**Background**
Warehouses and small factories move pallets day and night between the floor, conveyors and low racks. They want an autonomous pallet stacker: a driverless forklift that fetches a pallet, lifts it and sets it down. We expect to build 200 a year. The maker has paint, assembly, machining, welding, bending and thermal cutting shops. Its suppliers cover castings, forgings, extrusions, plastics, rubber, gears, heat treatment, hydraulics and electronics.

**Goals**
- Lift 1,000 kg, centred 600 mm ahead of the forks' face, through 2,900 mm, in 40 s or less.
- Travel at 1.1 m/s or more with that load, and stop from full speed within 2.2 m, response time included.
- Work 4.5 h between charges, and charge without help.
- Let one person drive it by hand when the automation fails. That person must stay inside the truck's outline.

**Constraints**
- Pallets: ISO 6780, 1,200 x 1,000 x 150 mm, entered on the long side. Boards run across their underside. The two openings are 280 mm wide with centres 580 mm apart, and reach from 25 to 115 mm over the floor.
- Fork carriage to ISO 2328 class 2B, so that the sites' forks fit.
- No wider than the pallet (1,200 mm), and no longer than 2.8 m with forks and any bumper.
- It passes doors 2.6 m high with the forks down, and turns round within a circle of 3.2 m with a pallet on.
- Empty mass at most 2,600 kg.
- Dry indoor work on level concrete. With the power off, the loaded truck must stay where it stands.
- ISO 3691-4 applies. People can come from any side.

---

## What 1,000 kg ahead of the wheels asks

The load wheels cannot stand under the load, so I put their axle 145 mm behind the forks' face. The load then acts 745 mm ahead of it and tips the truck with 745 kg m. I ask for 1.4 times that, 1,043 kg m, from the truck's own weight.

| Choice | Taken | Alternative | Why it loses |
|---|---|---|---|
| Carrying the load | counterweight | legs under the pallet | the pallet's bottom boards block them |
| | | legs beside the pallet | 1,200 + 2 x 100 = 1,400 mm wide |
| Mast | two stages, 2,055 mm closed | one stage | rails must reach the top carriage rollers at 3,390 mm; doors are 2,600 |
| Lift | two 35 mm cylinders outside the rails | one 50 mm cylinder in the middle | fixed and moving ties are 56 mm apart; its tube needs about 60 |
| Drive | motor fixed on the steering axis | motor on the steered wheel | three 11 mm power leads would flex through 190° |

## Weight where it counts

A tail weight of 424 kg hangs 1,218 mm behind the load axle. Six slabs, 244 kg together, lie 983 mm behind it. They give 516 + 240 = 756 kg m. With chassis, drive unit and battery I estimate 1,400 kg m in all. Without the ballast about 640 would remain, and the truck would tip.

The drive wheel stands 940 mm behind the load axle. It carries 1,400 / 0.94 = 1,490 kg empty and (1,400 - 745) / 0.94 = 700 kg laden. Its tyre is rated at 1,680 kg. On three wheels the truck can lean sideways, so a steel pad under each rear corner stops it after 20 mm.

## A mast that sinks between the wheels

The rails are 152 x 52 mm channels, and the outer pair is 700 mm wide. The carriage's lower bar is 720 mm long and passes between the inner wheel cheeks, which stand 746 mm apart. The forks therefore come down to 35 mm. The inner mast rises 1,450 mm, and two leaf chains double that to 2,900.

- **Rollers:** the load hangs 775 mm ahead of the chains. With rollers 350 mm apart, each takes 9.81 x 775 / 350 / 2 = 10.9 kN, before the carriage's own weight. They are rated at 20 kN.
- **Chains:** load and carriage weigh about 1,190 kg, so each chain pulls 5.8 kN. It breaks at 33 kN, a factor of 5.7.
- **Cylinders:** twice 1,190 kg plus 220 kg of inner mast ask 25.5 kN, and about 28.7 kN with losses. Two 35 mm pistons have 1,924 mm²: 28.9 kN at 15 MPa and 32.7 kN at the 17 MPa relief.
- **Pump:** 50 mm/s takes 5.8 l/min from a 2.5 ml pump. A full stroke takes 2.8 of the tank's 7 litres.

Each cylinder has a burst valve at its port. A check valve holds the load.

## Steering without twisting a cable

The traction motor stands upright and still. A 4:1 spur pair and a 7:1 bevel pair turn the wheel: 3,000 / 28 = 107 rpm, or 1.29 m/s on a 230 mm tyre. The rated 125 N m give 1,087 N at the floor. Rolling at 2 % of 3,300 kg asks 650 N.

One consequence: steering through 90° with the motor held rolls the wheel by 90 / 28 = 3.2°, about 6 mm. The controller must allow for it.

Turning the wheel on the spot asks about 0.6 x 14.6 kN x 22.5 mm = 200 N m. The geared servo motor gives 40 x 123 / 20 = 246 N m, about 230 after losses, and 690 at peak. A crossed-roller slewing ring carries the wheel's load. At 90° the truck turns about the middle of its load axle, and steering reaches 95° each way.

## Stopping on one wheel

The 8 N m spring brake gives 8 x 28 / 0.115 = 1.95 kN at the tyre. That is 6 % of the laden weight and stops the truck in about 1.4 m, or 1.9 m with response time. Braking forks first unloads the braked wheel. I estimate a needed friction of 0.35 with the load low and 0.58 at full lift, so speed is held to 0.3 m/s once the forks are over 500 mm.

## Room for a driver, eyes for the robot

The driver's bay is about 465 x 395 mm, in the left rear quarter, with a presence mat and a folding tiller. The ballast rods under it end at 455 mm, which puts the floor at 466 mm and the mat's top at 476: a high step, from which a driver could fall getting on or off. So a folded step stands out of the left side halfway up, at 238 mm. It reaches as far as the fenders, which leaves a tread 90 mm deep, with the panel right behind it. That this gives a safe foothold isn't shown; if trials find it too shallow, a recess for the toes must go through the panel and the chassis's side plate, and the ballast behind them must make room. A grab handle behind the back pad rises to 1,400 mm, about 920 over the mat. The scanners don't see someone who stands on the step, so a sign beside it forbids riding there, and the horn sounds before each automatic start. Neither holds the truck while someone stands there, so before release the step needs a sensor that blocks automatic travel.

Four safety scanners watch the rear corners and the sides of the load wheels. A foam bumper leads the rigid tail by 75 mm. The navigation laser stands above the closed mast.

## Pieces, materials and processes

| Pieces | Material | Process | What it asks |
|---|---|---|---|
| Chassis plates, mast ties, carriage plates | S355, S235 | laser cutting, some folding, welding | flat shapes; axle holes reamed after welding |
| Step | S235 | laser cutting, folding | grit strewn into the tread's paint |
| Grab handle | S235 round bar | bending, milling, welding | flats where its legs meet the rear plate |
| Rails | S355 channel | sawing, drilling | one section for both stages |
| Ballast | S235 | flame cutting | plain outlines, 120 mm thick |
| Gear case | ductile iron | sand casting | 1.5° draft, one core |
| Wheel hubs, drive rim | cast and ductile iron | turning | tyre seat cut in one pass |
| Axles, pads, pulley pins | C45 | turning | zinc-plated |
| Spur pinions, drive gear | 16MnCr5 | hobbing, case-hardening | ground bores |
| Steering gear | C45 | laser cutting, milling, hobbing | also closes the gear case |
| Cylinder parts | S355, ductile iron, chromed rod | turning, sawing | gland pilots in the barrel's mouth, ground true to the honed bore |
| Side panels | DC01 | laser cutting, rolling | 28 mm inside bends |
| Large covers | ABS | vacuum forming | 5° draft, one-sided tools |
| Sensor head | ABS | injection moulding | screw bosses inside, 1° draft |

Forks, motors, bearings, bevel set, slewing ring, rollers, chains, tyres, power pack, battery, controllers and sensors are bought.

## Leads and hoses

Hoses pass through the bulkhead to the cylinder feet. The carriage's single data and power lead runs over a pulley between the chains, and a spring takes up its slack. Head leads run inside the post. Loops beside the tiller's foot allow its swivel.

## Building and servicing it

1. Weld, machine and paint the chassis; fit load wheels, pads and tail weight.
2. Lower in the finished drive unit, then stack the slabs.
3. Fit power pack, panels and harness.
4. Build the mast aside, lower it onto the wheel boxes and bolt it to the bulkhead with twelve M12.
5. Hang forks and backrest; add the post and tiller.
6. Slide in the battery, bleed the cylinders, level the scanners, close the covers and screw on the step through the left panel.

The load axles pull out from the flanks with the mast in place. The battery leaves sideways.

## Check against the brief

| Target | Verdict |
|---|---|
| 1,000 kg at 600 mm, 2,900 mm of lift | met by calculation; stability to be tested |
| Lift in 40 s | met: 28 s for 2,800 mm, leaving 12 s for the slowed last 100 |
| 1.1 m/s laden | met: 1.29 |
| Stop in 2.2 m | 1.9 m estimated; to be tested |
| Stands without power | met: holds a 6 % slope |
| 4.5 h | 4.8 kWh / 1 kW = 4.8 h, but that drains the battery fully at an estimated 1 kW; usable charge and mean power must be worked out, then tested |
| Charges without help | not shown yet: the truck has contacts 35 mm above the ground, but the floor station must still be designed and docking tested |
| Hand driving inside the outline | to be tested: the bay lies inside, but it is narrow and its mat is 476 mm up, over a step at 238 |
| Pallet openings | met: forks reach from 35 to 75 mm high, 10 mm over the boards |
| ISO 2328 class 2B | met: 407 mm high, 152 mm over the forks' underside |
| 1,200 mm wide | met: 1,192 over fenders and step |
| 2.8 m long | met: 2,543 |
| 2.6 m door | met: 2,325 over the laser |
| 3.2 m circle | met: about 2.8, set by the bumper's corners |
| 2,600 kg | 2,150 estimated; the pieces may add up to 2,300; to be weighed |
| ISO 3691-4 | missed so far: the scanners' fields cover a rolling stop, not a skidding one, and nothing detects a person on the step; the rest to be tested |

Three trade-offs remain:
- Braking at full lift needs a clean floor. It also leaves only about 340 kg on the drive wheel, so each load tyre carries 1,480 kg of its rated 1,500. A load 18 mm off centre uses up those 20 kg, so a stronger tyre must be chosen, or the tyre's maker asked to allow a brief overload. On dust the braked wheel may skid, at full speed with the forks low as well, and carry the load into someone, so before release the scanners' fields must be set to cover a skidding stop, measured laden on a dusty floor both at full speed with the forks low and at 0.3 m/s at full lift.
- The relief valve opens only 14 % above what the rated load asks.
- The brake makes this a truck for level floors.

The model still lacks the sign beside the step, the step's sensor, the charging station and the scanner fields set for a skidding stop.

design.py (build123d, millimetres) builds the pieces and their assembly, and ends with product, the parts list, where each made piece names the folder of its shop programs. Its other words: bodies: what moves as one, the first standing still; joins: how the copies of a body hold; joints: a tree, each at 0 in the pose drawn; stops: copies that meet at the end of a range; couples: gears, screws, belts and cables; rolls: how it runs on the floor; springs: their two ends; cables: drawn only; order: each copy with the way it comes from, and how far; show: about six seconds of the product at work; along: threaded on before the wire is fixed; carries: the load of its use; yearly: how many are made in a year; spec: the ratings, loads, sizes and flows of such a product; drives: what moves each axis; tools: tool points with their payload; unit: two parts of one bought reducer or screw; tolerances: datums, sizes and fits that matter, by piece. Part 1 of 6:

FILE: design.py
"""Driverless counterbalanced pallet stacker, 1,000 kg at 600 mm, 2,900 mm of lift.

x points toward the fork tips, y to the truck's left, z up. 
Chassis plates and covers are drawn in the truck's own frame, the drive unit about its steering axis,
and turned pieces about z."""
import math
from functools import cache

from build123d import *


# ---------------------------------------------------------------- fasteners
# Every screw and stud that clamps metal to metal gets medium thread lock; those through ABS get none.
PITCH = {3: 0.5, 4: 0.7, 5: 0.8, 6: 1, 8: 1.25, 10: 1.5, 12: 1.75, 16: 2}
CLEAR = {3: 3.4, 4: 4.5, 5: 5.5, 6: 6.6, 8: 9, 10: 11, 12: 13.5, 16: 17.5}
CAP_HEAD = {3: 5.5, 4: 7, 5: 8.5, 6: 10, 8: 13, 10: 16, 12: 18}
BUTTON_HEAD = {5: 9.5, 6: 10.5, 10: 17.5}
HEX_HEAD = {8: (13, 5.3), 10: (16, 6.4), 12: (18, 7.5), 16: (24, 10)}  # across flats, height
SUNK_HEAD = 2.24  # ISO 10642, times the thread
RING_PRESS, SHAFT_PRESS, TYRE_PRESS, LEAD_IN = 0.025, 0.02, 0.2, 1  # interference on the diameter: outer rings N7, inner rings m6, steel tyre bands
PANEL_THREAD, PANEL_HOLE = 22, 22.5  # IEC 60947-5-1 buttons and lamps

# ---------------------------------------------------------------- body and chassis
BODY_REAR, BODY_FRONT, BODY_HALF, CORNER_R, SKIN = -1140, -200, 500, 30, 2
FRAME_REAR, FRAME_FRONT, FRAME_HALF = BODY_REAR + SKIN, BODY_FRONT - SKIN, BODY_HALF - SKIN
SIDE_T, REAR_T, BULKHEAD_T, FLOOR_T, MID_T, SHELF_T = 15, 20, 15, 12, 12, 8
INSIDE, REAR_IN, BULKHEAD_IN = FRAME_HALF - SIDE_T, FRAME_REAR + REAR_T, FRAME_FRONT - BULKHEAD_T
UPPER_HALF = BODY_HALF - CORNER_R - SKIN  # the end plates clear the panels' corners
KEEL_Z, FLOOR_Z, SILL_Z, FRONT_TOP = 45, 55, 340, 1100
FLOOR_TOP = FLOOR_Z + FLOOR_T
MID_X, SHELF_REAR, SHELF_FRONT = -650, -646, -425
DECK_Z, LOW_DECK_Z, COVER_T = 1076, 856, 4.2  # undersides of the top cover, and the wall after forming
STEP_X, HOOD_X, HOOD_Y, HOOD_RISE, DRAFT = -550, -870, -85, 42, 5
CONSOLE_Y, WALL_T, CONSOLE_TILT, KNEE_X, KNEE_Z = -288, 6, 17.5, -545, 1055
CONSOLE_REAR, RAMP_X, RAMP_RUN, CAP_T, TRAY_DEPTH, TRAY_DRAFT = -1020, -400, 35, 3, 45, 22
CONSOLE_MID = (CONSOLE_Y - WALL_T - FRAME_HALF) / 2
PANEL_Z, FLANGE_Y, PANEL_SCREW_Y = 140, 402, 440
FRONT_SCREWS_Z, REAR_SCREWS_Z, SILL_SCREWS_Z = (430, 630, 830, 1030), (430, 630, 830), (375, 430)
FOOT_SCREW = (-250, 240)
TRIM_T, TRIM_WRAP, TRIM_DROP = 2, 47, 240  # the left arc lies lower, and ends at the bay
PAD_T, PAD_SCREWS = 10, [(-70, 1180), (300, 1100), (300, 1000), (-70, 1000)]
REAR_COVER_HALF, REAR_COVER_Z, REAR_COVER_DEPTH = 380, (180, 1060), 130
SKIRT_X, SKIRT_Z, SKIRT_W, SKIRT_H, SKIRT_WALL = (-980, -190), 108, 30, 50, 3
BEARER_LEG, BEARER_T, BEARER_LENGTH, BEARER_HOLES = 40, 5, 170, (40, 140)
BEARER_GAUGE = 26
SEAM_X, SEAM_GAP, DECK_BAR_W = -610, 2, 60

# the driver's bay: he steps in from the left, and rides inside the outline with his back to the pad
BAY_Y, BAY_Z, BAY_FLOOR_T, BAY_WALL_T, BAY_FLANGE, BAY_GAP = 100, 460, 6, 5, 32, 2
BAY_FRONT, BAY_EDGE, BAY_FLOOR_TOP = SHELF_REAR - BAY_WALL_T, FRAME_HALF - BAY_GAP, BAY_Z + BAY_FLOOR_T
MAT, MAT_AT, MAT_LEAD = (380, 350, 10), (-885, 315), (-1040, 170)
TREAD_T, TREAD_HALF, TREAD_RUN, TREAD_LEG, TREAD_Z = 6, 220, 50, 90, (BAY_FLOOR_TOP + MAT[2]) / 2  # the step: halfway up to the mat, and over the scanners' windows
HANDLE_D, HANDLE_R, HANDLE_Y, HANDLE_Z, HANDLE_FLAT = 25, 40, (255, 375), (1072, 1388), (2, 90)  # clear of the way down to the scanner's levelling screws; the flats: depth, length

# ballast, far enough back that the braked wheel keeps its grip under the rated load
SLAB_X, SLAB_Y, SLAB_T, SLABS = (-1053, -873), (229, 474), 120, 3
ROD_X, ROD_Y, ROD_LENGTH = (-1008, -918), sum(SLAB_Y) / 2, 400
TAIL_HALF, TAIL_Z, TAIL_R, TAIL_BOLTS_Y, TAIL_BOLTS_Z, FAN_DUCT = 308, (236, 1004), 80, 250, (490, 790), 150
TIP_PAD_X, TIP_PAD_Y, TIP_PAD_H, TIP_PAD_SUNK = -1060, 420, 35, 16

# load wheels
AXLE_X, LOAD_WHEEL_D, LOAD_HUB_D, LOAD_WHEEL_W, AXLE_D = 20, 250, 210, 80, 40
AXLE_Z, CHEEK_T, WHEEL_SHIM, BAND_T = LOAD_WHEEL_D / 2, 20, 5, 4
LOAD_WHEEL_Y = INSIDE - WHEEL_SHIM - LOAD_WHEEL_W / 2
CHEEK_Y = LOAD_WHEEL_Y - LOAD_WHEEL_W / 2 - WHEEL_SHIM  # the inner cheek's face toward the wheel
BOX_TOP, BOX_T, NOSE_X = 270, 12, 145
AXLE_FLANGE, AXLE_FLANGE_T, AXLE_PCD = 70, 6, 54

# scanners
REAR_SCANNER, REAR_SCANNER_W, HOOD_Z, HOOD_T = (-1200, 455), 110, 205, 5
HOOD_FLANGE, HOOD_SCREW_RISE, ROOF_BOLTS = 58, 38, 40
SIDE_SCANNER, SIDE_SCANNER_W, SIDE_ROOF_Z, SIDE_ROOF_HALF, OVERALL_HALF = (78, 545), 80, 170, 66, 596
FENDER_T, FENDER_H, FENDER_R, FENDER_FLAT, FENDER_SWEEP, FENDER_ANGLE, FENDER_RAMP = 8, 35, 30, 75, 150, 20, 180
SEAT_T, SEAT_SPRING = 6, 11  # a scanner is levelled by three screws, 1.5 mm each way, against stacks of disc springs
SCANNER_SHELF_TOP = KEEL_Z + SHELF_T
SCANNER_Z = SCANNER_SHELF_TOP + SEAT_SPRING + SEAT_T

# ---------------------------------------------------------------- drive unit
DRIVE_X, DRIVE_WHEEL_D, DRIVE_RIM_D, DRIVE_WHEEL_W = -920, 230, 190, 90
DRIVE_Z = DRIVE_WHEEL_D / 2
DRIVE_WALL_Y, DRIVE_WALL_T, DRIVE_PLATE_T = 195, 25, 20
SEAT_RELIEF = (30, 60)  # along and down: the walls' top corners are cut back, so that their welds end well under the finished seat
DRIVE_BOLTS_X, DRIVE_PIN_X, DRIVE_PIN = (-1040, -870, -700), -785, (8, 1.5, 40)  # the pin: diameter, wall, length
MODULE, MOTOR_TEETH, GEAR_TEETH, BEVEL_RATIO = 2, 18, 72, 7
STEER_MODULE, STEER_TEETH, STEER_PINION_TEETH, STEER_RANGE = 3, 123, 20, 95
BACKLASH = 0.1
PINION_Y = MODULE * (MOTOR_TEETH + GEAR_TEETH) / 2
STEER_X = STEER_MODULE * (STEER_TEETH + STEER_PINION_TEETH) / 2
TRAY_Z, TRAY_FLOOR, CASE_TOP, TRAY_R, TRAY_WALL, CASE_DRAFT = 236, 246, 292, 93, 16, 1.5
RIM_RELIEF = (179, 3)  # radius about the steering axis, depth: the tray's tip swings under the steering pinion
CASE_NOSE, CASE_FACE, CHAMBER_D, REGISTER_D, COVER_PCD, NECK_D = 27, 130, 188, 160, 174, 76
STUD_PCD, CARTRIDGE_D, CARTRIDGE_FLANGE, CARTRIDGE_PCD, GEAR_Z, GEAR_W = 80, 55, (80, 5), 66, 258, 20
STEER_GEAR_T, SLEW_H, SLEW_PROUD, SLEW_SUNK, SLEW_RACE, SLEW_D, SLEW_INNER_PCD, SLEW_OUTER_PCD = 20, 25, 3, 3, 150, 210, 115, 187
SLEW_Z = CASE_TOP + STEER_GEAR_T
DRIVE_SEAT = SLEW_Z + SLEW_H + SLEW_PROUD - SLEW_SUNK
MOTOR_Z, MOTOR_H, MOTOR_PCD, MOTOR_PILOT, STEER_PILOT, STEER_FLANGE = DRIVE_SEAT + DRIVE_PLATE_T, 180, 160, 80, 50, 36
BRAKE_H, BRAKE_PCD, BRAKE_HUB, BRAKE_DISC, ENCODER_PCD = 45, 112, (30, 22), (98, 9, 17), 62  # hub: diameter, length; disc: diameter, lower and upper face
STOP_R, STOP_D = 130, 12

# ---------------------------------------------------------------- mast
MAST_X, MAST_HALF, RAIL_W, RAIL_H, RAIL_T, RAIL_GAP = -46, 350, 152, 52, 16, 4
RAIL_REAR, RAIL_FRONT = MAST_X - RAIL_W / 2, MAST_X + RAIL_W / 2
INNER_HALF = MAST_HALF - RAIL_H - RAIL_GAP
CARRIAGE_HALF = INNER_HALF - RAIL_H - RAIL_GAP
STROKE, RAISED = 1450, 180  # of the inner mast; the forks go twice as far
OUTER_Z, OUTER_TOP = 50, 2025
INNER_Z, INNER_LENGTH, HEAD_T, HEAD_REAR = 60 + RAISED, 1970, 25, -185
INNER_TOP = INNER_Z + INNER_LENGTH
ROLLER_D, ROLLER_SPAN, ROLLER_RISE, ROLLER_BOLTS, ROLLER_SUNK = 119.5, 350, 100, 35, 1
TIE_T, TIE_H, TIE_R, TIE_END, TIES_Z = 12, 170, 24, -62, (95, 1000, 1720)
TIE_BOLTS_Y, TIE_BOLTS_Z, POST_BOLTS_Z = (-200, -100, 100, 200), (40, 130), (60, 135)
GUSSET_RISE, GUSSET_DROP = 80, 145
SCREEN_Y, SCREEN_T, SCREEN_LAP = (35, 325), 4, 30
TOP_SWITCH_Y, TOP_SWITCH_Z, FLAG, FLAG_LEAD = -250, TIES_Z[2] + 60, (25, 40, 160), 50  # the flag reaches the switch that far before the end of the stroke
INNER_TIES_Z, INNER_TIE_H = (INNER_Z + 60, INNER_Z + 620), 160
RAM_X, RAM_Y, BARREL_D, BORE_D, ROD_D = -10, 388, 45, 35, 30
FOOT_X, FOOT_Y, FOOT_T, GUARD_T, GUARD_H = (RAM_X - 70, RAM_X + 70), 425, 20, 6, 260
RAM_Z, RAM_BASE_H, PORT_Z, PISTON_H, SLEEVE_H, GLAND_H, SOCKET_H = BOX_TOP + FOOT_T, 100, 36, 40, 48, 15, 70
# the gland pilots in the barrel's mouth, ground true to the honed bore; its sleeve clears the tube's raw outside, and is welded on a mandrel in that mouth
GLAND_PILOT, GLAND_SPIGOT, SLEEVE_LAP, SLEEVE_BORE = BORE_D + 0.2, 12, 22, BARREL_D + 0.8
PISTON_Z = RAM_Z + RAM_BASE_H + RAISED
BARREL_TOP = RAM_Z + RAM_BASE_H + STROKE + PISTON_H + GLAND_SPIGOT
SOCKET_FLOOR, COLLAR_Z, RAM_SEAT, RAM_SPIGOT = 19, 1800, 20, 19.6
COLLAR_PLAY, ROD_PLAY = 3.5, 2  # each way: the cylinder follows the 2.4 mm by which the mast's head tips in its rollers
COLLAR_HALF, COLLAR_BORE, STRAP_T, STRAP_BOLTS = 41, BARREL_D + 2 * COLLAR_PLAY, 6, 33.5
PULLEY_X, PULLEY_Z, PULLEY_D, PULLEY_W, CHAIN_Y, CHAIN_D = -85, INNER_TOP - 115, 136, 34, 160, 14
CHAIN_R = (PULLEY_D + CHAIN_D) / 2
LUG_T, PULLEY_SHIM, PULLEY_PIN_D = 12, 4, 25
LUG_GAP = PULLEY_W + 2 * PULLEY_SHIM  # as bolted: the lugs are welded 0.4 wider, and the pin's bolt draws them in
ANCHOR_BAR_T, ANCHOR_BAR_HALF, ANCHOR_EYE, CHAIN_PITCH, THIN_NUT = 20, 210, 33, 15.875, 8
ANCHOR_RISE = 40  # each anchor can be drawn in by 28 mm: 3 % of a chain between the two
KEEPER_W, KEEPER_H, APRON_H = 40, 30, 50
TENSION_TRAVEL, TENSION_SPRING = (-5, 35), (2.5, 33, 9, 130, 90)  # wire, outside, coils, free and fitted length: 55 to 115 N on the carriage lead

# ---------------------------------------------------------------- carriage: ISO 2328 class 2B
FORK_Z, FORK_FACE, FORK_LENGTH, FORK_W, FORK_T, FORK_Y = 35 + 2 * RAISED, 165, 1030, 100, 40, 270
HEEL_R, HEEL_OUTSIDE_R, TAPER_LENGTH, TIP_T = 40, 60, 580, 22
BAR_FACE, BAR_T, BAR_H, CARRIAGE_H, LIP_T, LIP_H = FORK_FACE - FORK_T, 25, 100, 407, 16, 13
BAR_Z = FORK_Z + 152
BAR_TOP, BAR_BACK = BAR_Z + CARRIAGE_H, BAR_FACE - BAR_T
UPPER_BAR_HALF, LOWER_BAR_HALF = 410, 360
HOOK, HOOK_W, LATCH_X, LATCH_NOTCH = 32, 80, 9, (9, 10)  # the notch: width, depth
OVER_TRAVEL, STOP_BAR_H, STOP_BAR_Y = (25, 20), 30, 32  # left between the carriage and its stops, below and above, when the pistons end
PLATE_T, PLATE_Z, PLATE_TOP = 20, INNER_Z + RAISED + STOP_BAR_H + OVER_TRAVEL[0], INNER_TOP + RAISED - STROKE - OVER_TRAVEL[1]
CHAIN_BAR_Z = BAR_Z + 30
BACKREST_X, BACKREST_W, BACKREST_T, BACKREST_Z, BACKREST_TOP, BACKREST_R = 160, 40, 12, 490, 1250, 60  # its legs come down in front of the load tyres
BRACKET_HOLE = 13  # ISO 273 fine: these holes keep the backrest plumb
BRACKET_T, BRACKET_BOLTS_Z, LEG_BOLT = 12, (BAR_TOP - 80, BAR_TOP - 35), (BACKREST_X + BACKREST_W / 2, 685)
BACKREST_HALF = UPPER_BAR_HALF + BRACKET_T
RAIL_Z, SLAT_T, SLATS_Y = 1010, 8, (-320, -192, -64, 64, 192, 320)
PALLET, PALLET_DECK = (1000, 1200, 150), 35  # ISO 6780
PALLET_X, PALLET_TOP = FORK_FACE + HEEL_R, FORK_Z + FORK_T + PALLET_DECK
LOAD_CENTRE, PAYLOAD = 600, 1000

# ---------------------------------------------------------------- sensor post, display box, head
POST_W, POST_T, POST_Z, POST_TOP = 60, 6, 1108, 2150
POST_REAR = FRAME_FRONT - POST_W
BOX_HALF, BOX_Z, BOX_H, BOX_DEPTH, BOX_R, BOX_SKIN, BACK_T = 250, 1800, 290, 125, 30, 2, 5
BOX_X, BEZEL_POST, BEZEL_T = POST_REAR - BACK_T, 130, 2.8
BUTTON_RISE, ANTENNA_Y, BOX_PORT_Y = 85, 200, 60
LASER_X, LASER_PLATE_T, LASER_POST, LASER_PCD = -305, 6, 25, 56
HEAD_HALF, HEAD_Z, HEAD_TOP, HEAD_BACK, HEAD_FRONT, HEAD_WALL, HEAD_DRAFT = 166, 1953, 2180, -482, -192, 3, 1  # at its rim
HEAD_SCREWS_X, HEAD_SCREW_Y = (-310, -245), 90
LAMP_AT, BEACON_AT, BEACON_LEAD_Z, HEAD_CAMERA_Z, BEACON_ARM_T = (-350, 2030), (-430, -200), 2100, 2035, 5

# ---------------------------------------------------------------- tiller
TILLER_X, TILLER_DISC_Z, DISC_T, TILLER_CHEEK_T = -480, 1090, 8, 6
PIVOT, ARM_W, ARM_T, ARM_LEAN, ARM_TAIL = (TILLER_X + 15, 1175), 40, 3, 12, 40
ARM_LOW, ARM_BEND, ARM_R, ARM_HIGH = 60, 28, 120, 90
TILLER_FOLD, TILLER_STOP_D, TILLER_WASHER, PIVOT_D, PIVOT_LENGTH = 70, 8, 2, 10, 100
# the return spring gives 1.5 N m upright and 5.8 folded, against 0.4 and 3.7 N m of the tiller's weight
SPRING_WIRE, SPRING_R, SPRING_PITCH, SPRING_COILS, SPRING_PRELOAD, SPRING_OVERHANG, SPRING_PIN_RISE = 4, 16, 4.5, 7, 25, 10, 68
FOLD_SWITCH_R = 45  # the arm covers the switch from 10 to 60 degrees of fold; above and below, the brake closes
YOKE_RANGE, YOKE_LUG, YOKE_STOP_R, YOKE_STOP_D, YOKE_STOP_H = 90, (84, 20), 75, 16, 22
HOUSING_H, HOUSING_FLANGE, HOUSING_PCD, SENSOR_PCD = 50, 9.5, 78, 52

# ---------------------------------------------------------------- electrics and power pack
BATTERY_X, BATTERY, BATTERY_BOLTS = -534, (200, 700, 470), (70, 368)
SLIDE_W, SLIDE_H, SLIDE_T, SLIDE_PLAY, SLIDE_SCREWS_Y, BATTERY_EAR = 45, 20, 5, 1, (-450, -150, 150, 450), 35
BATTERY_Z = SILL_Z + SHELF_T + SLIDE_T
PACK_AT, PACK_BOLTS, PACK_SPACER = (-322, 300, 730), 82, 45
LIFT_PRESSURE, RELIEF_PRESSURE = 15, 17  # MPa: the rated load asks 13.3 at rest and 14.9 with friction and line losses; the pack is built for 18, and takes 2 kW at relief
ISOLATOR, ISOLATOR_AT, ISOLATOR_KNOB = (70, 60, 60, 2), (-290, -110), (40, 35)
PANEL_T, PANEL_POST, EAR, EAR_T = 5, 15, 12, 3
POWER_PANEL, CONTROL_PANEL = ((-440, 80), (400, 900)), ((-1100, -680), (545, 1005))
POWER_FACE, CONTROL_FACE = BULKHEAD_IN - PANEL_POST - PANEL_T, CONSOLE_Y - WALL_T - PANEL_POST - PANEL_T
# length, width, height and number of sockets of each unit, and its middle on the panel
POWER_UNITS = {"Traction controller": ((180, 140, 70, 10), (-205, 782)), "Pump controller": ((140, 110, 60, 10), (-15, 800)),
               "Steering drive": ((170, 90, 40, 7), (-330, 610)), "Main contactor": ((100, 55, 75, 4), (-150, 620)),
               "Main fuse": ((100, 35, 40, 4), (-15, 620)), "Converter": ((150, 90, 45, 3), (-305, 470)), "Horn": ((70, 70, 35, 1), (-375, 800))}
CONTROL_UNITS = {"Navigation computer": ((190, 130, 60, 5), (-960, 905)), "Safety controller": ((144, 100, 90, 24), (-767, 905)),
                 "Network switch": ((100, 70, 30, 6), (-765, 730)), "Terminal strip": ((280, 45, 45, 8), (-890, 600))}
BOARD, BOARD_AT, BOARD_INSET, BOARD_POST = (140, 90, 1.6), (-970, 730), 5, 10
BOARD_R, BOARD_HOLE, PLUG_ROW, PLUG_PITCH = 3, 3.2, 35, 21
BOARD_PLUGS = {name: (PLUG_PITCH * (k - (len(row) - 1) / 2), v) for v, row in ((-PLUG_ROW, ("supply", "enable", "brake", "contactor", "valve", "horn")),
               (PLUG_ROW, ("computer", "tiller", "angle", "drives", "battery"))) for k, name in enumerate(row)}
FAN_AT, FAN_W, FAN_BOLTS = (-150, 720), 120, 105
CHARGE_X, CHARGE_BOLTS = -400, 90
BUMPER, BUMPER_Z, BUMPER_FLANGE, BUMPER_BOLTS = (720, 80, 210), 85, (26, 4), (-330, -190, 190, 330)  # it leads shelves and cover by 75 mm; a laden stop from 0.2 m/s takes 55
LEAD_HOLE, LOOM_HOLE = 18, 28
PLUG_D, PLUG_LENGTH, PLUG_STUB = 15, 45, (12, 10)  # IEC 61076-2-101, M12 x 1
HEIGHT_ENCODER_X, ENCODER_BOLTS = 94, 36


# ================================================================ sketches, places and holes
def tan(degrees):
    return math.tan(math.radians(degrees))


def polar(r, degrees):
    return r * math.cos(math.radians(degrees)), r * math.sin(math.radians(degrees))


def both(v):
    return -v, v


def grid(us, vs):
    return [(u, v) for u in us for v in vs]


def around(centre, du, dv):
    return [(centre[0] + u, centre[1] + v) for u, v in grid(both(du) if du else [0], both(dv) if dv else [0])]


def circle_of(pcd, count, start=0, centre=(0, 0)):
    return [tuple(c + p for c, p in zip(centre, polar(pcd / 2, start + 360 * k / count))) for k in range(count)]


def level(z):
    return Plane.XY.offset(z)


def side(y):
    """To sketch in x and z; it looks toward -y."""
    return Plane.XZ.offset(-y)


def across(x):
    """To sketch in y and z; it looks toward +x."""
    return Plane.YZ.offset(x)


def spots(way, height, points):
    """Places on the plane at that height along an axis, facing that way; points give the other two coordinates."""
    k, sign = "xyz".index(way[1]), 1 if way[0] == "+" else -1
    normal, along = [sign * (i == k) for i in range(3)], [(0, sign, 0), (-sign, 0, 0), (1, 0, 0)][k]
    return [Plane((*p[:k], height, *p[k:]), x_dir=along, z_dir=normal).location for p in points]


def outline(*corners):
    """A sketch through corners (u, v), or (u, v, radius) where one is rounded."""
    area = sum(a[0] * b[1] - a[1] * b[0] for a, b in zip(corners, corners[1:] + corners[:1]))
    with BuildSketch() as sketch:
        Polygon(*[c[:2] for c in corners[::1 if area > 0 else -1]], align=None)
        for u, v, r in (c for c in corners if len(c) == 3 and c[2]):
            fillet(sketch.vertices().sort_by_distance((u, v, 0))[0], r)
    return sketch.sketch


def oblong(us, vs, r=0):
    return outline((us[0], vs[0], r), (us[1], vs[0], r), (us[1], vs[1], r), (us[0], vs[1], r))


def disc(d, at=(0, 0)):
    with BuildSketch() as sketch, Locations(at):
        Circle(d / 2)
    return sketch.sketch


def hexagon(flats):
    with BuildSketch() as sketch:
        RegularPolygon(flats / 2, 6, major_radius=False)
    return sketch.sketch


def chamfered(profile):
    """A turned profile of corners (r, z), or (r, z, chamfer), with its chamfers written out."""
    points = []
    for k, p in enumerate(profile):
        for q in (profile[k - 1], profile[(k + 1) % len(profile)]) if len(p) == 3 else ():
            step = p[2] / math.dist(p[:2], q[:2])
            points.append((p[0] + (q[0] - p[0]) * step, p[1] + (q[1] - p[1]) * step))
        points += [p] * (len(p) == 2)
    return points


def section(profile, fillets=None):
    """Half of a turned piece's section, to revolve about z; fillets gives the radius of some corners."""
    return Plane.XZ * outline(*[(*p, (fillets or {}).get(p, 0)) for p in chamfered(profile)])


def sleeve(bore, d, length, edge=0):
    """The profile of a plain ring."""
    return [(r, z, edge) if edge else (r, z) for r, z in ((bore / 2, 0), (d / 2, 0), (d / 2, length), (bore / 2, length))]


def channel(width, height, wall, r):
    """The section of a bent U: its back on v = 0, its legs toward +v, r inside the bends."""
    w = width / 2
    return outline((-w, height), (-w, 0, r + wall), (w, 0, r + wall), (w, height), (w - wall, height), (w - wall, wall, r), (wall - w, wall, r), (wall - w, height))


def teeth(module, count):
    """An involute spur gear of 20 degrees, with a tooth on +x."""
    pitch_r, pressure = module * count / 2, math.radians(20)
    base, tip, root = pitch_r * math.cos(pressure), pitch_r + module, pitch_r - 1.25 * module
    involute = lambda r: math.tan(a := math.acos(min(base / r, 1))) - a
    half = lambda r: math.degrees((math.pi * module / 2 - BACKLASH) / (2 * pitch_r) + involute(pitch_r) - involute(r))
    start = max(base, root)
    radii = [start + (tip - start) * (k / 5) ** 1.5 for k in range(6)]
    tooth = [Edge.make_spline([Vector(polar(r, way * half(r))) for r in radii]) for way in (-1, 1)]
    tooth += [Edge.make_line(polar(root, a), polar(start, a)) for a in both(half(start)) if root < base]
    tooth += [Edge.make_three_point_arc(polar(tip, -half(tip)), polar(tip, 0), polar(tip, half(tip))),
              Edge.make_three_point_arc(polar(root, half(start)), polar(root, 180 / count), polar(root, 360 / count - half(start)))]
    rim = Face(Wire([edge.rotate(Axis.Z, 360 * k / count) for k in range(count) for edge in tooth]))
    return rim if rim.normal_at().Z > 0 else -rim


def holes(places, d, depth=None):
    with Locations(*places):
        Hole(d / 2, depth)


def sunk_holes(places, thread, depth=None, under=0):
    """The screw's head lies that far under the face."""
    with Locations(*places):
        CounterSinkHole(CLEAR[thread] / 2, SUNK_HEAD * thread / 2 + under, depth, 90)


def seat(places, d, depth):
    """A machined bore with its lead-in."""
    with BuildPart(mode=Mode.PRIVATE) as cutter:
        revolve(section([(0, 0), (d / 2 + LEAD_IN, 0), (d / 2, -LEAD_IN), (d / 2, -depth), (0, -depth)]), Axis.Z)
    with Locations(*places):
        add(cutter.part, mode=Mode.SUBTRACT)


def blind_holes(places, d, depth, pitch=0):
    """Drilled holes with their point; with a pitch, tapped that deep and drilled three pitches further."""
    core, floor = round(d - pitch, 1) / 2 if pitch else d / 2, -depth - 3 * pitch
    steps = [(d / 2, -depth), (core, -depth)] if pitch else []
    with BuildPart(mode=Mode.PRIVATE) as drill:
        revolve(section([(0, 0), (d / 2, 0), *steps, (core, floor), (0, floor - core / tan(59))]), Axis.Z)
    with Locations(*places):
        add(drill.part, mode=Mode.SUBTRACT)


def tapped(places, thread, depth):
    blind_holes(places, thread, depth, PITCH[thread])


def inside_corners(solid):
    """The sharp edges at which a solid is hollow."""
    def hollow(edge):
        at = edge.position_at(0.5)
        normals = [face.normal_at(at) for face in solid.faces() if any(edge.is_same(e) for e in face.edges())]
        return normals[0].dot(normals[-1]) < 0.98 and solid.is_inside(at + (normals[0] - normals[-1]).normalized() * 0.3)
    return solid.edges().filter_by(hollow)


def keyseat(shaft_d, width, depth, middle, length):
    """A DIN 6885 A seat in a shaft along z, on its +x side."""
    with BuildSketch(across(shaft_d / 2 - depth)) as slot, Locations((0, middle)):
        SlotOverall(length, width, rotation=90)
    extrude(slot.sketch, depth + 1, mode=Mode.SUBTRACT)


def console_z(x):
    """Height of the console's slope."""
    return KNEE_Z + (KNEE_X - x) * tan(CONSOLE_TILT)


def on_console(x, y, lift=0):
    """A place on the console's slope, square to it."""
    return Pos(x, y, console_z(x)) * Rot(0, CONSOLE_TILT, 0) * Pos(0, 0, lift)


# ---------------------------------------------------------------- hole patterns that two pieces share
ALONG_Y, FLIP = Rot(-90, 0, 0), Rot(180, 0, 0)
HALF_TURN = Rot(0, 0, 180)
BALLAST_RODS, TIP_PADS = grid(ROD_X, both(ROD_Y)), grid([TIP_PAD_X], both(TIP_PAD_Y))
MAST_BOLTS = grid(TIE_BOLTS_Y, [*(TIES_Z[0] + z for z in TIE_BOLTS_Z), TIES_Z[1] + TIE_BOLTS_Z[0]])
POST_BOLTS = grid([0], [TIES_Z[1] + POST_BOLTS_Z[1], *(TIES_Z[2] + z for z in POST_BOLTS_Z)])
TAIL_BOLTS = grid(both(TAIL_BOLTS_Y), TAIL_BOLTS_Z)
AXLE_SCREWS = around((AXLE_X, AXLE_Z), 0, AXLE_PCD / 2)
REAR_SCANNER_SCREWS, REAR_LEVELLERS = tuple(around((0, 0), 30, 30)), [(-62, 0), *grid([50], both(54))]
SIDE_SCANNER_SCREWS, SIDE_LEVELLERS = tuple(around((0, 0), 20, 20)), [(47, 0), *grid([-47], both(28))]
BUMPER_SCREWS = grid(BUMPER_BOLTS, [BUMPER_Z + (BUMPER[1] + BUMPER_FLANGE[0]) / 2])
SCREEN_SCREWS_Y = [y for edge in (SCREEN_Y[0] + 30, SCREEN_Y[1] - 30) for y in both(edge)]
SCREEN_Z = (TIES_Z[1] + TIE_H - SCREEN_LAP, TIES_Z[2] + SCREEN_LAP)
SCREEN_SCREWS = grid(SCREEN_SCREWS_Y, (SCREEN_Z[0] + SCREEN_LAP / 2, SCREEN_Z[1] - SCREEN_LAP / 2))
BATTERY_SCREWS = around((BATTERY_X, 0), *BATTERY_BOLTS)
BATTERY_SLIDES = [Pos(BATTERY_X, 0, BATTERY_Z - SLIDE_T) * turn * Pos(-BATTERY[0] / 2 - SLIDE_PLAY - SLIDE_T, 0) for turn in (Pos(), HALF_TURN)]
SLIDE_SCREWS = spots("+z", SLIDE_T, grid([SLIDE_W / 2], SLIDE_SCREWS_Y))
BATTERY_STOPS = around((BATTERY_X, 0), 0, BATTERY[1] / 2 + BATTERY_EAR + CAP_HEAD[10] / 2 + 0.5)  # the left one comes out once the exchange trolley stands there
CHARGE_SCREWS = around((CHARGE_X, 0), 0, CHARGE_BOLTS)
PACK_SCREWS = around(PACK_AT[1:], PACK_BOLTS / 2, 0)
REAR_COVER_SCREWS = grid(both(REAR_COVER_HALF - 14), (360, 660, 960))
HOOD_SCREWS = [p for y in both(REAR_SCANNER[1]) for p in around((y, HOOD_Z + HOOD_SCREW_RISE), 18, 0)]
ROOF_SCREWS = around((SIDE_SCANNER[0], SIDE_ROOF_Z + HOOD_SCREW_RISE), ROOF_BOLTS, 0)
FAN_SCREWS = around(FAN_AT, FAN_BOLTS / 2, FAN_BOLTS / 2)
DECK_SCREWS = [*grid((-495, -250), (200, 430)), (-250, -250), (-420, -250)]
CONSOLE_SCREWS = [(-260, CONSOLE_MID - 40), (-260, CONSOLE_MID + 40)]
ISOLATOR_SCREWS = [(ISOLATOR_AT[0], ISOLATOR_AT[1] + y) for y in both(ISOLATOR[0] / 2 + EAR / 2)]
POST_CABLE, TILLER_CABLE, CARRIAGE_CABLE = (-240, 0), (TILLER_X + 90, 0), (-45, 940)
SIDE_LEAD, REAR_LEAD_Z, BUMPER_LEAD_Y, ENCODER_LEAD = (-140, 90), 105, -255, (LOAD_WHEEL_Y + 12, 305)
FRONT_LEADS, REAR_LEADS = grid(both(LOAD_WHEEL_Y), SIDE_LEAD[1:]) + [ENCODER_LEAD], [(BUMPER_LEAD_Y, BUMPER_Z)]
REAR_PLUGS = grid(both(REAR_SCANNER[1]), [REAR_LEAD_Z])
FRONT_LOOMS = grid(both(RAM_Y), [RAM_Z + PORT_Z]) + [CARRIAGE_CABLE]
CONSOLE_BUTTON_X, KEY_SWITCH_X = -925, -850
REAR_PANEL_SCREWS = grid([-PANEL_SCREW_Y], REAR_SCREWS_Z) + grid([PANEL_SCREW_Y], SILL_SCREWS_Z)
BAY_SIDE_SCREWS = grid([BAY_Y + 20], (BAY_FLOOR_TOP + 50, LOW_DECK_Z - 50))
TREAD_SCREWS = grid([MAT_AT[0] + u for u in (-160, 0, 160)], [TREAD_Z + 72])
# bearers: one for the low deck, three on the console wall, and three under the bay's floor, all clear of the drive unit's way in
DECK_BEARERS = [Pos(REAR_IN, CONSOLE_Y + 5, LOW_DECK_Z)]
BAY_BEARERS = [Pos(REAR_IN, 115, BAY_Z), Pos(REAR_IN, 295, BAY_Z), Pos(BAY_FRONT, 420, BAY_Z) * HALF_TURN]
DECK_BAR_SCREWS = grid([SEAM_X - 16], (-20, 70))
CONSOLE_BEARERS = [at * Pos(-BEARER_GAUGE, -BEARER_LENGTH, 0) for at in
                   (on_console(-1070, CONSOLE_Y - WALL_T), on_console(-990, CONSOLE_Y - WALL_T), Pos(-470, CONSOLE_Y - WALL_T, KNEE_Z))]
LID_SCREWS = [*grid(both(85), (0, PINION_Y)), *grid(both(60), (-60, PINION_Y + 60))]
LID_DOWELS = [(-85, PINION_Y / 2), (85, PINION_Y / 3)]
MOTOR_SCREWS, OUTER_RING_SCREWS = circle_of(MOTOR_PCD, 4, 45), circle_of(SLEW_OUTER_PCD, 8, 22.5)
STOP_ANGLE = STEER_RANGE + 2 * math.degrees(math.asin(STOP_D / 2 / STOP_R))
STOP_POSTS = [polar(STOP_R, 180 + a) for a in both(STOP_ANGLE)]
YOKE_STOP_ANGLE = YOKE_RANGE + math.degrees(math.asin((YOKE_LUG[1] + YOKE_STOP_D) / 2 / YOKE_STOP_R))
YOKE_STOPS = [circle_of(2 * YOKE_STOP_R, 1, 180 + a, (TILLER_X, 0))[0] for a in both(YOKE_STOP_ANGLE)]
DRIVE_BOLTS = grid([x - DRIVE_X for x in DRIVE_BOLTS_X], both(DRIVE_WALL_Y + DRIVE_WALL_T / 2))
DRIVE_PINS = grid([DRIVE_PIN_X - DRIVE_X], both(DRIVE_WALL_Y + DRIVE_WALL_T / 2))
BEZEL_SCREWS = around((0, BOX_Z), BOX_HALF - 35, BOX_H / 2 - 35)
BOX_SCREWS = around((0, BOX_Z), 0, 110)
DISPLAY_SCREWS = around((0, BOX_Z + 10), 80, 50)
HEAD_SCREWS = grid(HEAD_SCREWS_X, both(HEAD_SCREW_Y))
LASER_SCREWS = circle_of(LASER_PCD, 3, 180, (LASER_X, 0))
JUNCTION, JUNCTION_X, HEAD_MODULE, HEAD_MODULE_AT = (170, 50, 30, 6), 60, (170, 100, 30, 10), (135, BOX_Z)
CAMERA, HEEL_SENSOR, HEIGHT_SWITCH, SENSOR_Z = (90, 30, 28, 0), (40, 30, 25, 0), (40, 36, 26, 0), BAR_Z + 58
HEEL_SENSOR_Y, HEEL_SENSOR_Z = 100, FORK_Z + FORK_T  # level with the blades, facing the pallet's middle block
BOARD_SCREWS = around(BOARD_AT, BOARD[0] / 2 - BOARD_INSET, BOARD[1] / 2 - BOARD_INSET)
TIP_DROP = 10
TIP_SENSOR_AT = (FORK_LENGTH - 22, FORK_T - TIP_DROP)
TIP_SCREWS = around(TIP_SENSOR_AT, 9, 0)


def bearer_screws(bearers, lift=0):
    return [at * Pos(BEARER_GAUGE, y, lift) for at in bearers for y in BEARER_HOLES]


def ear_holes(size, centre=(0, 0)):
    """The screws of a flanged unit: two on a narrow one, else four."""
    return around(centre, size[0] / 2 + EAR / 2, size[1] / 2 - 10 if size[1] > 75 else 0)


def panel_corners(panel):
    return grid((panel[0][0] + 15, panel[0][1] - 15), (panel[1][0] + 15, panel[1][1] - 15))


def unit_screws(units):
    return [p for size, centre in units.values() for p in ear_holes(size, centre)]


# ================================================================ chassis: one weldment, MAG fillet welds
@cache
def make_floor_plate():
    well = DRIVE_WALL_Y - 15
    with BuildPart() as part:
        extrude(level(FLOOR_Z) * outline((REAR_IN, -INSIDE), (BULKHEAD_IN, -INSIDE), (BULKHEAD_IN, INSIDE), (REAR_IN, INSIDE), (REAR_IN, well + 5),
                                         (DRIVE_X + well + 5, well + 5, 120), (DRIVE_X + well + 5, -well - 5, 120), (REAR_IN, -well - 5)), FLOOR_T)
        holes(spots("+z", FLOOR_TOP, BALLAST_RODS), 12)
        holes(spots("+z", FLOOR_TOP, TIP_PADS), 10)
        holes(spots("+z", FLOOR_TOP, CHARGE_SCREWS), 6)
        holes(spots("+z", FLOOR_TOP, [(CHARGE_X, 0)]), 70)  # charging leads
    return part.part


@cache
def make_side_plate():
    """Sill and outer wheel cheek in one."""
    with BuildPart() as part:
        extrude(side(SIDE_T) * outline((FRAME_REAR, KEEL_Z), (NOSE_X, KEEL_Z, 20), (NOSE_X, BOX_TOP, 20), (-40, BOX_TOP, 60), (-150, SILL_Z, 30), (FRAME_REAR, SILL_Z)), SIDE_T)
        holes(spots("+y", SIDE_T, [(AXLE_X, AXLE_Z)]), AXLE_D)
        holes(spots("+y", SIDE_T, AXLE_SCREWS + ROOF_SCREWS + [FOOT_SCREW] + TREAD_SCREWS), 6)  # on the right, the panel covers the step's holes
        holes(spots("+y", SIDE_T, [SIDE_LEAD]), LEAD_HOLE)  # side scanner's lead
    return part.part


@cache
def make_inner_cheek():
    with BuildPart() as part:
        extrude(side(CHEEK_T) * outline((FRAME_FRONT, KEEL_Z), (NOSE_X - 55, KEEL_Z, 40), (NOSE_X - 20, BOX_TOP - 90, 60), (NOSE_X - 20, BOX_TOP), (FRAME_FRONT, BOX_TOP)), CHEEK_T)
        holes(spots("+y", CHEEK_T, [(AXLE_X, AXLE_Z)]), AXLE_D)
    return part.part


@cache
def make_wheel_box_top():
    with BuildPart() as part:
        extrude(level(-BOX_T) * oblong((FRAME_FRONT, NOSE_X - 20), both((INSIDE - CHEEK_Y) / 2)), BOX_T)
        holes(spots("+z", 0, around((HEIGHT_ENCODER_X, 0), 0, ENCODER_BOLTS)), 4)
    return part.part


@cache
def make_bulkhead():
    with BuildPart() as part:
        extrude(across(BULKHEAD_IN) * outline((-INSIDE, KEEL_Z), (INSIDE, KEEL_Z), (INSIDE, SILL_Z), (UPPER_HALF, SILL_Z, 8), (UPPER_HALF, FRONT_TOP),
                                              (-UPPER_HALF, FRONT_TOP), (-UPPER_HALF, SILL_Z, 8), (-INSIDE, SILL_Z)), BULKHEAD_T)
        face = lambda points: spots("+x", FRAME_FRONT, points)
        holes(face(MAST_BOLTS), 12)
        sunk_holes(face(PACK_SCREWS), 10)
        holes(face(grid(both(PANEL_SCREW_Y), FRONT_SCREWS_Z) + panel_corners(POWER_PANEL)), 6)
        holes(face(FRONT_LOOMS), LOOM_HOLE)  # hoses, carriage lead
        holes(face(FRONT_LEADS), LEAD_HOLE)  # sensor leads
    return part.part


@cache
def make_rear_plate():
    """It rises behind the console and carries the back pad."""
    with BuildPart() as part:
        extrude(across(FRAME_REAR) * outline((-INSIDE, KEEL_Z), (INSIDE, KEEL_Z), (INSIDE, SILL_Z), (UPPER_HALF, SILL_Z, 10), (UPPER_HALF, LOW_DECK_Z + 10),
                                             (425, LOW_DECK_Z + 10, 10), (425, 1125, 60), (-100, 1232, 400), (-UPPER_HALF, 1232), (-UPPER_HALF, SILL_Z, 10), (-INSIDE, SILL_Z)), REAR_T)
        extrude(across(FRAME_REAR) * oblong(both(150), (125, 290), 30), REAR_T, mode=Mode.SUBTRACT)  # to reach the wheel nuts
        face = lambda points: spots("-x", FRAME_REAR, points)
        holes(face([FAN_AT]), FAN_W - 6)
        holes(face(REAR_PANEL_SCREWS + HOOD_SCREWS + PAD_SCREWS + BUMPER_SCREWS), 6)
        holes(face(TAIL_BOLTS), CLEAR[16])
        holes(face(REAR_COVER_SCREWS + BAY_SIDE_SCREWS), 5)
        tapped(spots("+x", REAR_IN, FAN_SCREWS), 4, 10)
        holes(face(REAR_LEADS), LEAD_HOLE)  # the bumper's lead
        holes(face(REAR_PLUGS), LOOM_HOLE)  # a scanner is plugged in outside, and its plug passes in with it
    return part.part


@cache
def make_mid_wall():
    with BuildPart() as part:
        extrude(across(MID_X) * oblong(both(INSIDE), (FLOOR_TOP, SILL_Z)), MID_T)
        for y in both(330):
            extrude(across(MID_X) * oblong((y - 90, y + 90), (130, 270), 30), MID_T, mode=Mode.SUBTRACT)
    return part.part


def drive_wall_outline(top):
    run, low = SEAT_RELIEF[0], DRIVE_SEAT - SEAT_RELIEF[1]
    return side(DRIVE_WALL_T) * outline((REAR_IN, FLOOR_TOP), (MID_X, FLOOR_TOP), (MID_X, low), (MID_X - run, low, 20), (MID_X - run, top), (REAR_IN + run, top), (REAR_IN + run, low, 20), (REAR_IN, low))


@cache
def make_drive_wall():
    """Finished before welding; the two go into the chassis pinned and bolted to a setting plate"""
    with BuildPart() as part:
        extrude(drive_wall_outline(DRIVE_SEAT), DRIVE_WALL_T)
        tapped(spots("+z", DRIVE_SEAT, grid(DRIVE_BOLTS_X, [DRIVE_WALL_T / 2])), 12, 24)
        blind_holes(spots("+z", DRIVE_SEAT, [(DRIVE_PIN_X, DRIVE_WALL_T / 2)]), DRIVE_PIN[0], DRIVE_PIN[2] + 2)  # deep enough to drive the pin through
    return part.part


@cache
def make_battery_shelf():
    with BuildPart() as part:
        extrude(level(SILL_Z) * oblong((SHELF_REAR, SHELF_FRONT), both(INSIDE + 7), 5), SHELF_T)
        holes(spots("+z", SILL_Z, BATTERY_SCREWS), 8)
        holes(spots("+z", SILL_Z, BATTERY_STOPS), 10)
        holes([slide * at for slide in BATTERY_SLIDES for at in SLIDE_SCREWS], 4)
    return part.part


@cache
def make_battery_slide():
    with BuildPart() as part:
        extrude(side(0) * outline((0, 0), (SLIDE_W, 0), (SLIDE_W, SLIDE_T), (SLIDE_T, SLIDE_T), (SLIDE_T, SLIDE_H), (0, SLIDE_H)), INSIDE, both=True)
        sunk_holes(SLIDE_SCREWS, 4, under=0.5)
        holes([BATTERY_SLIDES[0].inverse() * at for at in spots("+z", BATTERY_Z, BATTERY_SCREWS[:2])], CLEAR[8])
    return part.part


@cache
def make_dash_plate():
    with BuildPart() as part:
        extrude(level(DECK_Z - SHELF_T) * outline((STEP_X + 32, CONSOLE_Y), (RAMP_X + 65, CONSOLE_Y), (RAMP_X + 65, -460, 10), (BULKHEAD_IN, -460), (BULKHEAD_IN, 460), (STEP_X + 32, 460, 10)), SHELF_T)
        face = lambda points: spots("+z", DECK_Z, points)
        holes(face(DECK_SCREWS + CONSOLE_SCREWS), 5)
        holes(face(circle_of(HOUSING_PCD, 4, 45, (TILLER_X, 0))), 6)
        holes(face(YOKE_STOPS), 8)
        holes(face([(TILLER_X, 0)]), 36)
        holes(face([POST_CABLE, TILLER_CABLE]), LOOM_HOLE)
        holes(face([ISOLATOR_AT]), ISOLATOR_KNOB[0] + 2)
        holes(face(ISOLATOR_SCREWS), 4)
    return part.part


@cache
def make_dash_gusset():
    top = DECK_Z - SHELF_T
    with BuildPart() as part:
        extrude(side(SHELF_T / 2) * outline((BULKHEAD_IN, top), (-480, top), (-480, top - 20), (BULKHEAD_IN - 20, top - 140), (BULKHEAD_IN, top - 140)), SHELF_T)
    return part.part


@cache
def make_console_wall():
    top, front = DECK_Z + COVER_T + 2, RAMP_X + 65
    knee = KNEE_X - (top - KNEE_Z - 6) / tan(CONSOLE_TILT)
    with BuildPart() as part:
        extrude(side(CONSOLE_Y) * outline((REAR_IN, 530), (MID_X - 15, 530, 10), (MID_X - 15, LOW_DECK_Z - 16, 20), (STEP_X + 60, LOW_DECK_Z - 16, 40), (front, 1000, 20),
                                          (front, top), (knee, top, 200), (REAR_IN, console_z(REAR_IN) + 6)), WALL_T)
        holes(spots("+y", CONSOLE_Y, panel_corners(CONTROL_PANEL)), 6)
    return part.part


@cache
def make_cover_bearer():
    with BuildPart() as part:
        extrude(side(BEARER_LENGTH) * outline((0, 0), (BEARER_LEG, 0), (BEARER_LEG, -BEARER_T), (BEARER_T, -BEARER_T), (BEARER_T, -BEARER_LEG), (0, -BEARER_LEG)), BEARER_LENGTH)
        holes(bearer_screws([Pos()]), 5)
    return part.part


@cache
def make_bay_wall():
    """It closes the bay toward the battery, and carries the deck bar"""
    with BuildPart() as part:
        extrude(across(BAY_FRONT) * oblong((BAY_Y, BAY_EDGE), (SILL_Z, LOW_DECK_Z)), BAY_WALL_T)
        holes(spots("-x", BAY_FRONT, BAY_SIDE_SCREWS), 5)
    return part.part


@cache
def make_bay_floor():
    """It comes out with the bay's side, to reach ballast and drive unit"""
    with BuildPart() as part:
        extrude(level(BAY_Z) * oblong((REAR_IN + BAY_GAP, BAY_FRONT - BAY_GAP), (BAY_Y, BAY_EDGE), 5), BAY_FLOOR_T)
        holes(bearer_screws(BAY_BEARERS), CLEAR[5] + 1)
        holes(spots("+z", BAY_Z, [MAT_LEAD]), LOOM_HOLE)  # for the mat's moulded lead and its plug
    return part.part


@cache
def make_bay_step():
    """Its ends slope, so that nothing hooks on to them; grit is strewn into the tread's paint"""
    rear, front, under, inner = MAT_AT[0] - TREAD_HALF, MAT_AT[0] + TREAD_HALF, TREAD_Z - TREAD_T, BODY_HALF + TREAD_T
    with BuildPart() as part:
        extrude(across(rear) * outline((BODY_HALF, TREAD_Z + TREAD_LEG), (BODY_HALF, under, 2 * TREAD_T), (OVERALL_HALF, under), (OVERALL_HALF, TREAD_Z), (inner, TREAD_Z, TREAD_T), (inner, TREAD_Z + TREAD_LEG)), front - rear)
        extrude(level(under) * outline((rear, BODY_HALF), (front, BODY_HALF), (front, inner + TREAD_T), (front - TREAD_RUN, OVERALL_HALF, 20), (rear + TREAD_RUN, OVERALL_HALF, 20), (rear, inner + TREAD_T)),
                TREAD_T + TREAD_LEG, mode=Mode.INTERSECT)
        holes(spots("+y", inner, TREAD_SCREWS), CLEAR[6])
    return part.part


@cache
def make_grab_handle():
    """A bow of round bar, its legs milled flat where they meet the rear plate"""
    (right, left), (foot, top) = HANDLE_Y, HANDLE_Z
    with BuildPart() as part:
        with BuildLine(Plane.YZ) as path:
            FilletPolyline((right, foot), (right, top), (left, top), (left, foot), radius=HANDLE_R)
        with BuildSketch(level(foot)), Locations((0, right)):
            Circle(HANDLE_D / 2)
        sweep(path=path.wire())
        extrude(across(HANDLE_D / 2 - HANDLE_FLAT[0]) * oblong((right - HANDLE_D, left + HANDLE_D), (foot - 1, foot + HANDLE_FLAT[1])), HANDLE_D, mode=Mode.SUBTRACT)
    return part.part


@cache
def make_bay_side():
    """It keeps the driver's legs from the motors, and carries the top cover's edge"""
    with BuildPart() as part:
        extrude(Pos((REAR_IN + BAY_FRONT) / 2, BAY_Y, BAY_FLOOR_TOP) * channel(BAY_FRONT - REAR_IN, BAY_FLANGE, SKIN, SKIN), LOW_DECK_Z - BAY_FLOOR_TOP)
        holes(spots("+x", REAR_IN, BAY_SIDE_SCREWS), CLEAR[5] + 1)
    return part.part


@cache
def make_deck_bar():
    with BuildPart() as part:
        extrude(level(LOW_DECK_Z) * oblong((SHELF_REAR, SHELF_REAR + DECK_BAR_W), (CONSOLE_Y, BAY_EDGE)), -SHELF_T)
        holes(spots("+z", LOW_DECK_Z, DECK_BAR_SCREWS), 5)
    return part.part


@cache
def make_skirt_rail():
    half, wall = (SKIRT_X[1] - SKIRT_X[0]) / 2, SKIRT_WALL
    with BuildPart() as part:
        extrude(across(-half) * oblong((0, SKIRT_W), both(SKIRT_H / 2), 2 * wall), 2 * half)
        extrude(across(-half) * oblong((wall, SKIRT_W - wall), both(SKIRT_H / 2 - wall), wall), 2 * half, mode=Mode.SUBTRACT)
        extrude(outline((-half, 0), (half, 0), (half - SKIRT_W, SKIRT_W), (SKIRT_W - half, SKIRT_W)), SKIRT_H, both=True, mode=Mode.INTERSECT)
    return part.part


POD_OUT, POD_MID = OVERALL_HALF - FRAME_HALF, (SIDE_SCANNER[0], SIDE_SCANNER[1] - FRAME_HALF)  # y is measured from the side plate
FENDER_START, FENDER_LEG = (NOSE_X - FENDER_T / 2, 0), POD_OUT - FENDER_T / 2 - FENDER_R


def levellers(centre, points, z=0):
    return [Pos(*centre, z) * Pos(*p) for p in points]

@cache
def make_side_scanner_shelf():
    nose_r, sweep_r = FENDER_R + FENDER_T / 2, FENDER_SWEEP + FENDER_T / 2
    knee = NOSE_X - nose_r - FENDER_FLAT - sweep_r * tan(FENDER_ANGLE / 2)
    with BuildPart() as part:
        extrude(outline((SKIRT_X[1], 0), (NOSE_X, 0), (NOSE_X, POD_OUT, nose_r), (knee, POD_OUT, sweep_r), (SKIRT_X[1], POD_OUT - (knee - SKIRT_X[1]) * tan(FENDER_ANGLE))), SHELF_T / 2, both=True)
        holes(levellers(POD_MID, SIDE_LEVELLERS), 6)
    return part.part


@cache
def make_fender():
    """It carries the skirt on round the side scanner; its long ramp fends off posts."""
    with BuildPart() as part:
        with BuildLine() as path:
            leg = PolarLine(FENDER_START, FENDER_LEG, 90)
            nose = JernArc(leg @ 1, leg % 1, FENDER_R, 90)
            flat = PolarLine(nose @ 1, FENDER_FLAT, 180)
            knee = JernArc(flat @ 1, flat % 1, FENDER_SWEEP, FENDER_ANGLE)
            PolarLine(knee @ 1, FENDER_RAMP, 180 + FENDER_ANGLE)
        with BuildSketch(side(0)), Locations(FENDER_START):
            Rectangle(FENDER_T, FENDER_H)
        sweep(path=path.wire())
    return part.part


@cache
def make_side_scanner_roof():
    """It comes off to level or change the scanner."""
    half, top = SIDE_ROOF_HALF, HOOD_FLANGE
    with BuildPart() as part:
        extrude(across(0) * outline((0, top), (0, 0, 2 * HOOD_T), (POD_OUT, 0), (POD_OUT, HOOD_T), (HOOD_T, HOOD_T, HOOD_T), (HOOD_T, top)), half, both=True)
        extrude(outline((-half, 0), (half, 0), (half, POD_OUT, 15), (-half, POD_OUT, 15)), top, mode=Mode.INTERSECT)
        extrude(side(POD_OUT) * outline((-half, 0), (half, 0), (half, top, 15), (-half, top, 15)), POD_OUT, mode=Mode.INTERSECT)
        holes(spots("+y", 0, grid(both(ROOF_BOLTS), [HOOD_SCREW_RISE])), CLEAR[6], 2 * HOOD_T)
    return part.part


@cache
def make_rear_scanner_shelf():
    half = REAR_SCANNER_W / 2 + 15
    with BuildPart() as part:
        extrude(level(KEEL_Z) * outline((FRAME_REAR, -half, 0), (FRAME_REAR, half), (REAR_SCANNER[0] - half, half, 50), (REAR_SCANNER[0] - half, -half, 50)), SHELF_T)
        holes(levellers((REAR_SCANNER[0], 0), REAR_LEVELLERS, KEEL_Z), 6)
    return part.part


def scanner_seat(plan, screws, points):
    with BuildPart() as part:
        extrude(plan, -SEAT_T)
        sunk_holes(spots("-z", -SEAT_T, screws), 5)
        holes(spots("+z", 0, points), CLEAR[6])
    return part.part


@cache
def make_rear_scanner_seat():
    return scanner_seat(outline((59, -64, 8), (59, 64, 8), (-72, 64, 50), (-72, -64, 50)), REAR_SCANNER_SCREWS, REAR_LEVELLERS)


@cache
def make_side_scanner_seat():
    return scanner_seat(outline((57, -38, 24), (57, 38, 24), (-57, 38, 8), (-57, -38, 8)), SIDE_SCANNER_SCREWS, SIDE_LEVELLERS)


@cache
def make_scanner_hood():
    half, x = REAR_SCANNER_W / 2 + 10, FRAME_REAR
    rear, top = REAR_SCANNER[0] - half, HOOD_Z + HOOD_FLANGE
    with BuildPart() as part:
        extrude(side(half) * outline((x, top), (x, HOOD_Z, 2 * HOOD_T), (rear, HOOD_Z), (rear, HOOD_Z + HOOD_T), (x - HOOD_T, HOOD_Z + HOOD_T, HOOD_T), (x - HOOD_T, top)), 2 * half)
        extrude(level(HOOD_Z) * outline((x, -half), (x, half), (rear, half, 50), (rear, -half, 50)), top - HOOD_Z, mode=Mode.INTERSECT)
        extrude(across(rear) * outline((-half, HOOD_Z), (half, HOOD_Z), (half, top, 36), (-half, top, 36)), x - rear, mode=Mode.INTERSECT)
        holes(spots("-x", x, around((0, HOOD_SCREWS[0][1]), 18, 0)), CLEAR[6], 2 * HOOD_T)
    return part.part


@cache
def make_ballast_slab():
    with BuildPart() as part:
        extrude(oblong(SLAB_X, both((SLAB_Y[1] - SLAB_Y[0]) / 2), 20), SLAB_T)
        holes(spots("+z", SLAB_T, grid(ROD_X, [0])), 20)
    return part.part


@cache
def make_tail_weight():
    """It hangs on the rear plate, inside the rear cover"""
    with BuildPart() as part:
        extrude(across(FRAME_REAR - SLAB_T) * oblong(both(TAIL_HALF), TAIL_Z, TAIL_R), SLAB_T)
        holes(spots("+x", FRAME_REAR, [FAN_AT]), FAN_DUCT)
        tapped(spots("+x", FRAME_REAR, TAIL_BOLTS), 16, 34)
        tapped(spots("+z", TAIL_Z[1], [(FRAME_REAR - SLAB_T / 2, 0)]), 16, 34)  # for a DIN 580 lifting eye
    return part.part


TIP_PAD = [(10, 0), (35, 0, 8), (35, TIP_PAD_H, 1), (CLEAR[10] / 2, TIP_PAD_H), (CLEAR[10] / 2, TIP_PAD_SUNK), (10, TIP_PAD_SUNK)]


@cache
def make_anti_tip_pad():
    with BuildPart() as part:
        revolve(section(TIP_PAD), Axis.Z)
    return part.part


# ---------------------------------------------------------------- load wheels, on two 6208 bearings each
WHEEL_BEARING = (40, 80, 18)
HUB_SEAT, HUB_RIM = (WHEEL_BEARING[1] - RING_PRESS) / 2, (LOAD_HUB_D + TYRE_PRESS) / 2
LOAD_HUB = [(HUB_SEAT, 0, 1), (HUB_RIM, 0, 2), (HUB_RIM, LOAD_WHEEL_W, 2), (HUB_SEAT, LOAD_WHEEL_W, 1), (HUB_SEAT, LOAD_WHEEL_W - WHEEL_BEARING[2]),
            (35, LOAD_WHEEL_W - WHEEL_BEARING[2]), (35, WHEEL_BEARING[2]), (HUB_SEAT, WHEEL_BEARING[2])]
AXLE_GRIP = FRAME_HALF - CHEEK_Y + CHEEK_T
LOAD_AXLE = [(0, -AXLE_GRIP), (AXLE_D / 2 - 0.01, -AXLE_GRIP, 2), (AXLE_D / 2 - 0.01, 0), (AXLE_FLANGE / 2, 0), (AXLE_FLANGE / 2, AXLE_FLANGE_T, 1), (0, AXLE_FLANGE_T)]
HUB_SPACER = sleeve(AXLE_D + 0.5, 50, LOAD_WHEEL_W - 2 * WHEEL_BEARING[2], 0.5)
WHEEL_SPACER = sleeve(AXLE_D + 0.5, 50, WHEEL_SHIM, 0.5)  # faced to suit the welded cheeks


@cache
def make_load_wheel_hub():
    with BuildPart() as part:
        revolve(section(LOAD_HUB), Axis.Z)
    return part.part


@cache
def make_load_axle():
    with BuildPart() as part:
        revolve(section(LOAD_AXLE), Axis.Z)
        sunk_holes(spots("+z", AXLE_FLANGE_T, circle_of(AXLE_PCD, 2, 90)), 6)
        tapped(spots("+z", AXLE_FLANGE_T, [(0, 0)]), 12, 24)  # for a puller: the axle comes out from the flank, with the mast in place
    return part.part


@cache
def make_hub_spacer():
    with BuildPart() as part:
        revolve(section(HUB_SPACER), Axis.Z)
    return part.part
